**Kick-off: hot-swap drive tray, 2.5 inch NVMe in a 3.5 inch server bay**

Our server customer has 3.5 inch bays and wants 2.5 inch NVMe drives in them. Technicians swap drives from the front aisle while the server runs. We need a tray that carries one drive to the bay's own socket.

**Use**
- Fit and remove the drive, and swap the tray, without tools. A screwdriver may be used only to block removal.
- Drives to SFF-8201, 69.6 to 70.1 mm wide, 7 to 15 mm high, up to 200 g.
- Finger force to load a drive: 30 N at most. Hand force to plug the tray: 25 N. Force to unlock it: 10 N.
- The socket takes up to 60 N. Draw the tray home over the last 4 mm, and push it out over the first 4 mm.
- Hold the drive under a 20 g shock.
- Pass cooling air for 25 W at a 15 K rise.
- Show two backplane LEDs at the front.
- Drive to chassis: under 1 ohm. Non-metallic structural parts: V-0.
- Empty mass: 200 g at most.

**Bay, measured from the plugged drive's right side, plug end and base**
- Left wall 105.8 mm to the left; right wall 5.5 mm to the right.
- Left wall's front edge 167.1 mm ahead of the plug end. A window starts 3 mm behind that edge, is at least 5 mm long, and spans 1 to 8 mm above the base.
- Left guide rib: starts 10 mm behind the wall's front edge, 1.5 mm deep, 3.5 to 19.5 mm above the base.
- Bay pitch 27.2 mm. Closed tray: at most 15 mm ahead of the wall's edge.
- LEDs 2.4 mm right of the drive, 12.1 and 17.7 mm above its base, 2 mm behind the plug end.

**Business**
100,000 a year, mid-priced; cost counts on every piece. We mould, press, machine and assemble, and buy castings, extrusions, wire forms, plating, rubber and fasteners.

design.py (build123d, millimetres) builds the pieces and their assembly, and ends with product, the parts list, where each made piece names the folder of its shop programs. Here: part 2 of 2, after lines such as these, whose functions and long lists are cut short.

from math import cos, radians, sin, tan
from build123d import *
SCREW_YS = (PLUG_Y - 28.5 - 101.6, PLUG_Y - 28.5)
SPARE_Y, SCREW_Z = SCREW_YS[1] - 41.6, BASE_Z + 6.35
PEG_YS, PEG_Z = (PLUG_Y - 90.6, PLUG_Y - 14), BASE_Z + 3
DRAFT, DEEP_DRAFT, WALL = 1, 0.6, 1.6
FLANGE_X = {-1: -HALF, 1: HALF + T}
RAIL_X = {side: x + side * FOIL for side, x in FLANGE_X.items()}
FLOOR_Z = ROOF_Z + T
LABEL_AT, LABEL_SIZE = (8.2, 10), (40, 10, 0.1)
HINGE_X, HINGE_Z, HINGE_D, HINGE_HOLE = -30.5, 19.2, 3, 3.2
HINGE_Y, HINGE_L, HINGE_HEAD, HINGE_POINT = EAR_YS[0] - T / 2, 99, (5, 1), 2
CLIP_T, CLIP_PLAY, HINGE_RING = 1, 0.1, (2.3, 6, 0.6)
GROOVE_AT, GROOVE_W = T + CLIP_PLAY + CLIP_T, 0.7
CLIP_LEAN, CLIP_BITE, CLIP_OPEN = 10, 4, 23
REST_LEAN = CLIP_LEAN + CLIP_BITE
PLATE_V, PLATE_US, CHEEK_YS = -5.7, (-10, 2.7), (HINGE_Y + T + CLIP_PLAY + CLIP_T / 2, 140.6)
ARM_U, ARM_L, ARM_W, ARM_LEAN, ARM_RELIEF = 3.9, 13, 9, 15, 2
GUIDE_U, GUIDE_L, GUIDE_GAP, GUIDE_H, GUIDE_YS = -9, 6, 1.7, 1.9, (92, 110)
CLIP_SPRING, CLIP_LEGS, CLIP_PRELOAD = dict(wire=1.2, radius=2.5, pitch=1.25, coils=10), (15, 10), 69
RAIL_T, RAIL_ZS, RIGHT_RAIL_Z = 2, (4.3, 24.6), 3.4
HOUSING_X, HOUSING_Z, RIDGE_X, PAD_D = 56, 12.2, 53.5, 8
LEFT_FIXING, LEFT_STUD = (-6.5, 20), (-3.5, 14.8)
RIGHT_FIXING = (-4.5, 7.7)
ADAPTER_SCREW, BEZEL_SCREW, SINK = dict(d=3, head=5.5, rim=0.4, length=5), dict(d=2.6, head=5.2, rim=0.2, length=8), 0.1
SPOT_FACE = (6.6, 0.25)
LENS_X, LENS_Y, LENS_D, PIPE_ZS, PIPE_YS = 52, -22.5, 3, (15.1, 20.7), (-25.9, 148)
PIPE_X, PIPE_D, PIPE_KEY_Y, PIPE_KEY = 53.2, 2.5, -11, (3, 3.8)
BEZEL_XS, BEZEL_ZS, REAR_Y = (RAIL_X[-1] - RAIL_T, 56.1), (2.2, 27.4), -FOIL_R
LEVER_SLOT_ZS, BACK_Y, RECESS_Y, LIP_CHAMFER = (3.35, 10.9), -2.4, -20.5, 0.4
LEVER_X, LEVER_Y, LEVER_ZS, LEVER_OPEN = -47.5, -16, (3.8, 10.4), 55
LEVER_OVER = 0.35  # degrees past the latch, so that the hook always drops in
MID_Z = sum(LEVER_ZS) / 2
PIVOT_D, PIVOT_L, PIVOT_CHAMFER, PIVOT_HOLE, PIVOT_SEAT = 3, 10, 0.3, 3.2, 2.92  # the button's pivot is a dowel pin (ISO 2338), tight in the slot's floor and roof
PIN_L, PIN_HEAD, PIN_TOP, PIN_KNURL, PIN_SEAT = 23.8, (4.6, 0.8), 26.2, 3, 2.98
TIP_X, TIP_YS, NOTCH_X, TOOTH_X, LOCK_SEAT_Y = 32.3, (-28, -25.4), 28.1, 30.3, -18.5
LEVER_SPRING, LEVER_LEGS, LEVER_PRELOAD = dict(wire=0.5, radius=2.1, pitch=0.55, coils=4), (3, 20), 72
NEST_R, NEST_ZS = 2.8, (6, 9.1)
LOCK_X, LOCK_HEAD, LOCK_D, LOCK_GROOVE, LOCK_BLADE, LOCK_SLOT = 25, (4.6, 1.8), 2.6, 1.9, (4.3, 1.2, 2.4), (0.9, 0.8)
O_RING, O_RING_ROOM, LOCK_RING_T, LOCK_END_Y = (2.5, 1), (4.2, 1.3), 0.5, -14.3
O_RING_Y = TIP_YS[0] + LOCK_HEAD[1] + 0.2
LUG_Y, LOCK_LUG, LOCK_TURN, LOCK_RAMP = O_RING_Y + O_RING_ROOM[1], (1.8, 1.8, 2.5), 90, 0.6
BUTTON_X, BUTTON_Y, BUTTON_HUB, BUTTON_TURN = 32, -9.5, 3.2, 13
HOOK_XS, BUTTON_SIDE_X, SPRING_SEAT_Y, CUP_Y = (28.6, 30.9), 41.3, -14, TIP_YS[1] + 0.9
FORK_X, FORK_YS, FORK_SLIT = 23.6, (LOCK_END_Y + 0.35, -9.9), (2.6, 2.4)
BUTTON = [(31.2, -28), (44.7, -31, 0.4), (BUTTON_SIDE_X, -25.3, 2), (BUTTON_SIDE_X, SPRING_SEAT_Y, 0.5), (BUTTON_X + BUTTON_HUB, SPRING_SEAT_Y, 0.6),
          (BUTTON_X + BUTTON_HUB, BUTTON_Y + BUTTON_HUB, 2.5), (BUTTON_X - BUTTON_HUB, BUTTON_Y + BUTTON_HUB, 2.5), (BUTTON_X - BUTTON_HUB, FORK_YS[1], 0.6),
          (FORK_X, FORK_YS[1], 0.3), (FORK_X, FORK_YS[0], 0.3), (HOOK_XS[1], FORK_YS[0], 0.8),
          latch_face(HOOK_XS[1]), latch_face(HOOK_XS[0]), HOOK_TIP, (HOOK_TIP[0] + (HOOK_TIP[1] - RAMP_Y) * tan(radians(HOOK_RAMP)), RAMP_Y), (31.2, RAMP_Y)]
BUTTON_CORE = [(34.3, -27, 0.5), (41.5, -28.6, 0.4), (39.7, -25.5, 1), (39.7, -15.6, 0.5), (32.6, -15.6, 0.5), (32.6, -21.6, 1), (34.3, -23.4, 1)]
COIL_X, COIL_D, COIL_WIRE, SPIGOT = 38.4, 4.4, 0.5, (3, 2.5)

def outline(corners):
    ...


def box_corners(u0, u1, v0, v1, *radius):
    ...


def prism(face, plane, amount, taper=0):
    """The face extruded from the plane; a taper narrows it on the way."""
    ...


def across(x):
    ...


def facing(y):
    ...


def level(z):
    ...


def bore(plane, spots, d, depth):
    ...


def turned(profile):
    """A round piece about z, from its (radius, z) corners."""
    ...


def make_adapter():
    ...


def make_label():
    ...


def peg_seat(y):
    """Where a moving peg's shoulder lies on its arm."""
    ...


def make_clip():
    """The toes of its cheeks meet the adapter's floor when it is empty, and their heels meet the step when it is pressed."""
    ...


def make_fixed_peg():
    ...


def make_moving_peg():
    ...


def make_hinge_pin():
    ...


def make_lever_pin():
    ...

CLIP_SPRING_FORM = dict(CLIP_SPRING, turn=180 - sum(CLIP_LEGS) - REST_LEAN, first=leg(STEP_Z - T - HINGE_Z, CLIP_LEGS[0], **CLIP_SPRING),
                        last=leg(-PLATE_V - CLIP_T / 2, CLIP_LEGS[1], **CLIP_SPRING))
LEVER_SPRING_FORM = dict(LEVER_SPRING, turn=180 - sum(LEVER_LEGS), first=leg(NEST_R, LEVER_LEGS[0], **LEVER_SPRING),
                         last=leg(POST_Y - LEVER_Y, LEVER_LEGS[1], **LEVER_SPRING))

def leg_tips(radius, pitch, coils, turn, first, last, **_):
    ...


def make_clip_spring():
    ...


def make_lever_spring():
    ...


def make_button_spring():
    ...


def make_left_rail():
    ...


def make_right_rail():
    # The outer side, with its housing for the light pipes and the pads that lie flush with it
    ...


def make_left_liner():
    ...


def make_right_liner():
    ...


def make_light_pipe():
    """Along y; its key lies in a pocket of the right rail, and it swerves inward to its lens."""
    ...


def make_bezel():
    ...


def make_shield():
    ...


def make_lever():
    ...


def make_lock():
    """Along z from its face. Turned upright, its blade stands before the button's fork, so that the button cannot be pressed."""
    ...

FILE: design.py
def button_hollows():
    """The cup that takes the lever's tip, and the slit that passes the lock's blade."""
    radius = (LEVER_ZS[1] - LEVER_ZS[0]) / 2
    slit = box_corners(FORK_YS[0] - 1, FORK_YS[0] + FORK_SLIT[1], MID_Z - FORK_SLIT[0] / 2, MID_Z + FORK_SLIT[0] / 2)
    return bore(facing(CUP_Y), [(TIP_X - radius - 0.1, MID_Z)], 2 * radius + 1, 7) + prism(outline(slit), across(LOCK_X + 3), -10, -DRAFT)


def button_core_pin():
    return bore(level(LEVER_ZS[0]), [(BUTTON_X + 0.2, BUTTON_Y - 3.7)], 1.6, 5)


def make_button():
    low, high = LEVER_ZS
    with BuildPart() as button:
        add(prism(outline(BUTTON), level(low), high - low, DEEP_DRAFT))
        add(prism(outline(BUTTON_CORE), level(low), high - low - WALL, DRAFT), mode=Mode.SUBTRACT)
        add(button_core_pin(), mode=Mode.SUBTRACT)
        add(button_hollows(), mode=Mode.SUBTRACT)
        add(bore(level(low), [(BUTTON_X, BUTTON_Y)], PIVOT_HOLE, high - low), mode=Mode.SUBTRACT)
        add(bore(facing(SPRING_SEAT_Y - 0.5), [(COIL_X, MID_Z)], SPIGOT[0], -SPIGOT[1] - 0.5))
    return button.part


def screw(d, head, rim, length):
    """Countersunk, with a cross recess; the top of its head is at z = 0."""
    with BuildPart() as part:
        add(turned([(0, 0), (head / 2, 0), (head / 2, -rim), (d / 2, (d - head) / 2 - rim), (d / 2, 0.2 - length), (d / 2 - 0.2, -length), (0, -length)]))
        for turn in (0, 90):
            add(prism(outline([(-1.4, 0), (-0.4, -1.5), (0.4, -1.5), (1.4, 0)]), Plane.XZ.rotated((0, 0, turn)).offset(-0.3), 0.6), mode=Mode.SUBTRACT)
    return part.part


def e_clip(groove, outside, t):
    with BuildPart() as ring:
        with BuildSketch():
            Circle(outside / 2)
            Circle(groove / 2, mode=Mode.SUBTRACT)
            Rectangle(outside, 0.8 * groove, align=(Align.MIN, Align.CENTER), mode=Mode.SUBTRACT)
        extrude(amount=t)
    return ring.part


def dowel(d, length):
    with BuildPart() as pin:
        Cylinder(d / 2, length, align=(Align.CENTER, Align.CENTER, Align.MIN))
        chamfer(pin.edges().filter_by(GeomType.CIRCLE), PIVOT_CHAMFER)
    return pin.part


def along_y(x, y, z, x_dir=(1, 0, 0)):
    return Plane((x, y, z), x_dir=x_dir, z_dir=(0, 1, 0)).location


if __name__ == "__main__":
    adapter_screw, bezel_screw = screw(**ADAPTER_SCREW), screw(**BEZEL_SCREW)
    fixed_peg, moving_peg, clip_spring, pipe = make_fixed_peg(), make_moving_peg(), make_clip_spring(), make_light_pipe()
    clip_at, coil_length = Location((HINGE_X, 0, HINGE_Z), (0, -REST_LEAN, 0)), leg_tips(**CLIP_SPRING_FORM)[1].Z
    clip_spring_at = [along_y(HINGE_X, y - coil_length, HINGE_Z, (sin(radians(CLIP_LEGS[0])), 0, cos(radians(CLIP_LEGS[0])))) for y in GUIDE_YS]
    lever_spring_at = Plane((LEVER_X, LEVER_Y, NEST_ZS[1] - 0.33), x_dir=(-sin(radians(LEVER_LEGS[0])), -cos(radians(LEVER_LEGS[0])), 0), z_dir=(0, 0, -1)).location

    assembly = Compound(children=[
        Location() * make_bezel(),  # Bezel-1
        Location() * make_shield(),  # Shield-1
        Location() * make_left_rail(),  # Left rail-1
        Location() * make_right_rail(),  # Right rail-1
        Location() * make_left_liner(),  # Left liner-1
        Location() * make_right_liner(),  # Right liner-1
        Location() * make_adapter(),  # Adapter-1
        Location((*LABEL_AT, FLOOR_Z)) * make_label(),  # Label-1
        clip_at * make_clip(),  # Clip-1
        *[Location((FLANGE_X[1], y, PEG_Z), (0, -90, 0)) * fixed_peg for y in PEG_YS],  # Fixed peg
        *[clip_at * peg_seat(y) * moving_peg for y in PEG_YS],  # Moving peg
        along_y(HINGE_X, HINGE_Y, HINGE_Z) * make_hinge_pin(),  # Hinge pin-1
        along_y(HINGE_X, HINGE_Y + GROOVE_AT + GROOVE_W - HINGE_RING[2], HINGE_Z, (0, 0, -1)) * e_clip(*HINGE_RING),  # Hinge ring-1
        *[place * clip_spring for place in clip_spring_at],  # Clip spring
        Location() * make_lever(),  # Lever-1
        lever_spring_at * make_lever_spring(),  # Lever spring-1
        along_y(LOCK_X, TIP_YS[0], MID_Z) * make_lock(),  # Turn lock-1
        along_y(LOCK_X, O_RING_Y + O_RING_ROOM[1] / 2, MID_Z) * Torus(sum(O_RING) / 2, O_RING[1] / 2),  # Friction ring-1
        along_y(LOCK_X, LOCK_SEAT_Y + 0.025, MID_Z, (0, 0, -1)) * e_clip(LOCK_GROOVE, 4.5, LOCK_RING_T),  # Lock ring-1
        Location() * make_button(),  # Release button-1
        along_y(COIL_X, SPRING_SEAT_Y, MID_Z) * make_button_spring(),  # Button spring-1
        Location((BUTTON_X, BUTTON_Y, BEZEL_ZS[0])) * dowel(PIVOT_D, PIVOT_L),  # Pivot pin-1
        Location((LEVER_X, LEVER_Y, PIN_TOP), (180, 0, 0)) * make_lever_pin(),  # Lever pin-1
        *[Location((PIPE_X, 0, z)) * pipe for z in PIPE_ZS],  # Light pipe
        *[Location((x - side * SINK, y, SCREW_Z), (0, side * 90, 0)) * adapter_screw for side, x in ((-1, BEZEL_XS[0]), (1, HOUSING_X)) for y in SCREW_YS],  # Adapter screw
        *[Location((RAIL_X[side] + side * (RAIL_T - SPOT_FACE[1] - SINK), *spot), (0, side * 90, 0)) * bezel_screw for side, spot in ((-1, LEFT_FIXING), (1, RIGHT_FIXING))],  # Bezel screw
    ])

    def legs(place, form, first, last):
        start, end = (list((place * Pos(tip)).position) for tip in leg_tips(**form))
        return {"from": [first, start], "to": [last, end]}

    def made(folder, material, finish, **more):
        return {"folder": folder, "material": material, "finish": finish, **more}

    def thread(d, head, rim, length, pitch):
        return [{"male": True, "d": d, "pitch": pitch, "from": [0, 0, (d - head) / 2 - rim], "to": [0, 0, -length]}]

    def put(names, way, travel):
        return {"put": names.split(", "), "from": way, "travel": travel}

    LEFT, RIGHT, FORE, AFT, BELOW, ABOVE = [-1, 0, 0], [1, 0, 0], [0, -1, 0], [0, 1, 0], [0, 0, -1], [0, 0, 1]
    BLACK = "#2b2b2b plastic"
    product = {
        "name": "Tool-less hot-swap tray, 2.5 inch NVMe drive in a 3.5 inch bay",
        "yearly": 100000,
        "pieces": {
            "Bezel": made("bezel", "PC-ABS V0", BLACK),
            "Left rail": made("left_rail", "PC-ABS V0", BLACK),
            "Right rail": made("right_rail", "PC-ABS V0", BLACK),
            "Lever": made("lever", "PBT-GF30 V0", BLACK),
            "Turn lock": made("turn_lock", "PBT-GF30 V0", BLACK),
            "Release button": made("release_button", "PC-ABS V0", "#f08c32 plastic"),
            "Light pipe": made("light_pipe", "PC", "clear"),
            "Shield": made("shield", "stainless spring steel 301", "stainless steel"),
            "Left liner": made("left_liner", "stainless spring steel 301", "stainless steel"),
            "Right liner": made("right_liner", "stainless spring steel 301", "stainless steel"),
            "Adapter": made("adapter", "galvanised steel DX51D", "zinc steel"),
            "Clip": made("clip", "stainless steel 304", "stainless steel"),
            "Label": made("label", "PET", "white plastic"),
            "Fixed peg": made("fixed_peg", "cold-heading steel C10C", "zinc steel"),
            "Moving peg": made("moving_peg", "cold-heading steel C10C", "zinc steel", set=True),
            "Hinge pin": made("hinge_pin", "stainless steel 304", "stainless steel"),
            "Clip spring": made("clip_spring", "stainless spring steel 301", "stainless steel", flexible=True),
            "Lever spring": made("lever_spring", "stainless spring steel 301", "stainless steel", flexible=True),
            "Button spring": made("button_spring", "stainless steel 304", "stainless steel"),
            "Lever pin": made("lever_pin", "stainless steel 304", "stainless steel"),
            "Pivot pin": {"bought": "ISO2338 3x10", "material": "stainless steel", "finish": "stainless steel"},
            "Hinge ring": {"bought": "DIN6799 2.3"},
            "Lock ring": {"bought": "DIN6799 1.9"},
            "Friction ring": {"bought": "ORING 2.5x1"},
            "Adapter screw": {"bought": "countersunk cross-head screw M3 x 5 (ISO 7046) with locking patch", "material": "steel", "finish": "nickel", "threads": thread(**ADAPTER_SCREW, pitch=0.5)},
            "Bezel screw": {"bought": "countersunk cross-head screw for plastics 2.6 x 8", "material": "steel", "finish": "nickel", "threads": thread(**BEZEL_SCREW, pitch=-1.1)},
        },
        "bodies": {"frame": ["Bezel-1"], "lever": ["Lever-1", "Friction ring-1"], "lock": ["Turn lock-1", "Lock ring-1"], "button": ["Release button-1"],
                   "clip": ["Clip-1", "Moving peg-1", "Moving peg-2"]},
        # The fixed pegs and the lever's pin hold by their knurls
        "joins": [["Label-1", "Adapter-1", "glue"], *[[f"Fixed peg-{k}", "Adapter-1", "press"] for k in (1, 2)], *[[f"Moving peg-{k}", "Clip-1", "stake"] for k in (1, 2)],
                  *[[pin, "Bezel-1", "press"] for pin in ("Pivot pin-1", "Lever pin-1")], ["Hinge ring-1", "Hinge pin-1", "snap"], ["Lock ring-1", "Turn lock-1", "snap"]],
        "joints": [
            {"name": "button", "type": "hinge", "on": "frame", "moves": "button", "at": [BUTTON_X, BUTTON_Y, MID_Z], "axis": ABOVE, "range": [0, BUTTON_TURN]},
            # The button is pressed only to open: on closing, the lever's tooth pushes the hook aside by itself
            {"name": "lever", "type": "hinge", "on": "frame", "moves": "lever", "at": [LEVER_X, LEVER_Y, MID_Z], "axis": BELOW, "range": [-LEVER_OVER, LEVER_OPEN],
             "after": {"button": BUTTON_TURN}, "holds_by": ["Lever-1", "Release button-1"]},
            # At a quarter turn, the lock blocks the button
            {"name": "lock", "type": "hinge", "on": "lever", "moves": "lock", "at": [LOCK_X, LOCK_SEAT_Y, MID_Z], "axis": AFT, "range": [0, LOCK_TURN],
             "holds_by": ["Friction ring-1", "Turn lock-1"]},
            {"name": "clip", "type": "hinge", "on": "frame", "moves": "clip", "at": [HINGE_X, sum(CHEEK_YS) / 2, HINGE_Z], "axis": AFT, "range": [0, CLIP_OPEN]},
        ],
        "stops": [{"joint": joint, "at": at, "between": pair} for joint, at, pair in (
            ("button", 0, ["Release button-1", "Bezel-1"]), ("button", BUTTON_TURN, ["Release button-1", "Bezel-1"]),
            ("lever", -LEVER_OVER, ["Lever-1", "Bezel-1"]), ("lever", LEVER_OPEN, ["Lever-1", "Bezel-1"]),
            ("lock", 0, ["Turn lock-1", "Lever-1"]), ("lock", LOCK_TURN, ["Turn lock-1", "Lever-1"]),
            ("clip", 0, ["Clip-1", "Adapter-1"]), ("clip", CLIP_OPEN, ["Clip-1", "Adapter-1"]))],
        "springs": [*[{"copy": f"Clip spring-{k}", **legs(place, CLIP_SPRING_FORM, "frame", "clip")} for k, place in enumerate(clip_spring_at, 1)],
                    {"copy": "Lever spring-1", **legs(lever_spring_at, LEVER_SPRING_FORM, "lever", "frame")},
                    {"copy": "Button spring-1", "from": ["button", [COIL_X, SPRING_SEAT_Y, MID_Z]], "to": ["frame", [COIL_X, BACK_Y, MID_Z]]}],
        "order": [
            {"put": ["Bezel-1"]},
            put("Button spring-1", FORE, 35), put("Release button-1", FORE, 35), put("Pivot pin-1", BELOW, 15),
            {"group": "handle", "steps": [
                {"put": ["Lever-1"]}, {"group": "key", "steps": [{"put": ["Turn lock-1"]}, put("Friction ring-1", AFT, 15)]},
                put("@key", FORE, 20), put("Lock ring-1", ABOVE, 10), put("Lever spring-1", AFT, 15)]},
            {"put": ["@handle"], "path": [[-2, 0.4, 0], [0, -35, 0]]}, put("Lever pin-1", ABOVE, 30), put("Shield-1", AFT, 30),
            # A slave pin holds the coils in line until the hinge pin's point pushes it out
            {"group": "carrier", "steps": [
                {"put": ["Adapter-1"]}, put("Fixed peg-1, Fixed peg-2", RIGHT, 8), put("Clip spring-1, Clip spring-2", BELOW, 30),
                {"group": "rocker", "steps": [{"put": ["Clip-1"]}, put("Moving peg-1, Moving peg-2", list(Vector(1, 0, 0).rotate(Axis.Y, -REST_LEAN - ARM_LEAN)), 8)]},
                put("@rocker", BELOW, 30), put("Hinge pin-1", FORE, 150), put("Hinge ring-1", ABOVE, 15), put("Label-1", ABOVE, 15),
                {"group": "side", "steps": [{"put": ["Right rail-1"]}, put("Light pipe-1, Light pipe-2", LEFT, 10), put("Right liner-1", LEFT, 10)]},
                put("@side", RIGHT, 12), put("Adapter screw-3, Adapter screw-4", RIGHT, 15)]},
            put("@carrier", AFT, 35), put("Bezel screw-2", RIGHT, 15),
            put("Left liner-1", LEFT, 10), put("Left rail-1", LEFT, 10), put("Bezel screw-1, Adapter screw-1, Adapter screw-2", LEFT, 15),
        ],
        "show": [{"move": {"button": BUTTON_TURN}, "seconds": 0.5}, {"move": {"lever": LEVER_OPEN}, "seconds": 1}, {"move": {"button": 0}, "seconds": 0.3},
                 {"move": {"clip": CLIP_OPEN}, "seconds": 0.8}, {"move": {"clip": 0}, "seconds": 0.6},
                 {"move": {"lever": 8}, "seconds": 0.8}, {"move": {"button": BUTTON_TURN}, "seconds": 0.2}, {"move": {"lever": 0}, "seconds": 0.3},
                 {"move": {"button": 0}, "seconds": 0.2}, {"move": {"lock": LOCK_TURN}, "seconds": 0.7}, {"move": {"lock": 0}, "seconds": 0.6}],
        # The rails slide in the bay's guides, and the lever's nose keeps the tray there
        "stands": False, "mounted": ["Left rail-1", "Right rail-1"], "part_of": "server drive bay",
        # The drive's bay is a pocket whose left wall is the sprung clip
        "spec": {"size": [113, 179, 27.6], "grams": 180, "mates": [["Adapter-1", "drive 2.5 bay"]],
                 "swap": {"pull": FORE, "grip": "Lever-1", "release": "button", "tools": False},
                 "air": {"in": FORE, "watts": 25, "rise": 15},
                 "loads": [{"joint": "lever", "newtons": 25}, {"joint": "button", "newtons": 10}, {"joint": "clip", "newtons": 25},
                           *[{"on": f"Fixed peg-{k}", "newtons": 30, "way": FORE} for k in (1, 2)],
                           # A drive of 200 grams, under a shock of 20 g
                           *[{"on": f"{kind} peg-{k}", "newtons": 10, "way": BELOW} for kind in ("Fixed", "Moving") for k in (1, 2)]]},
    }
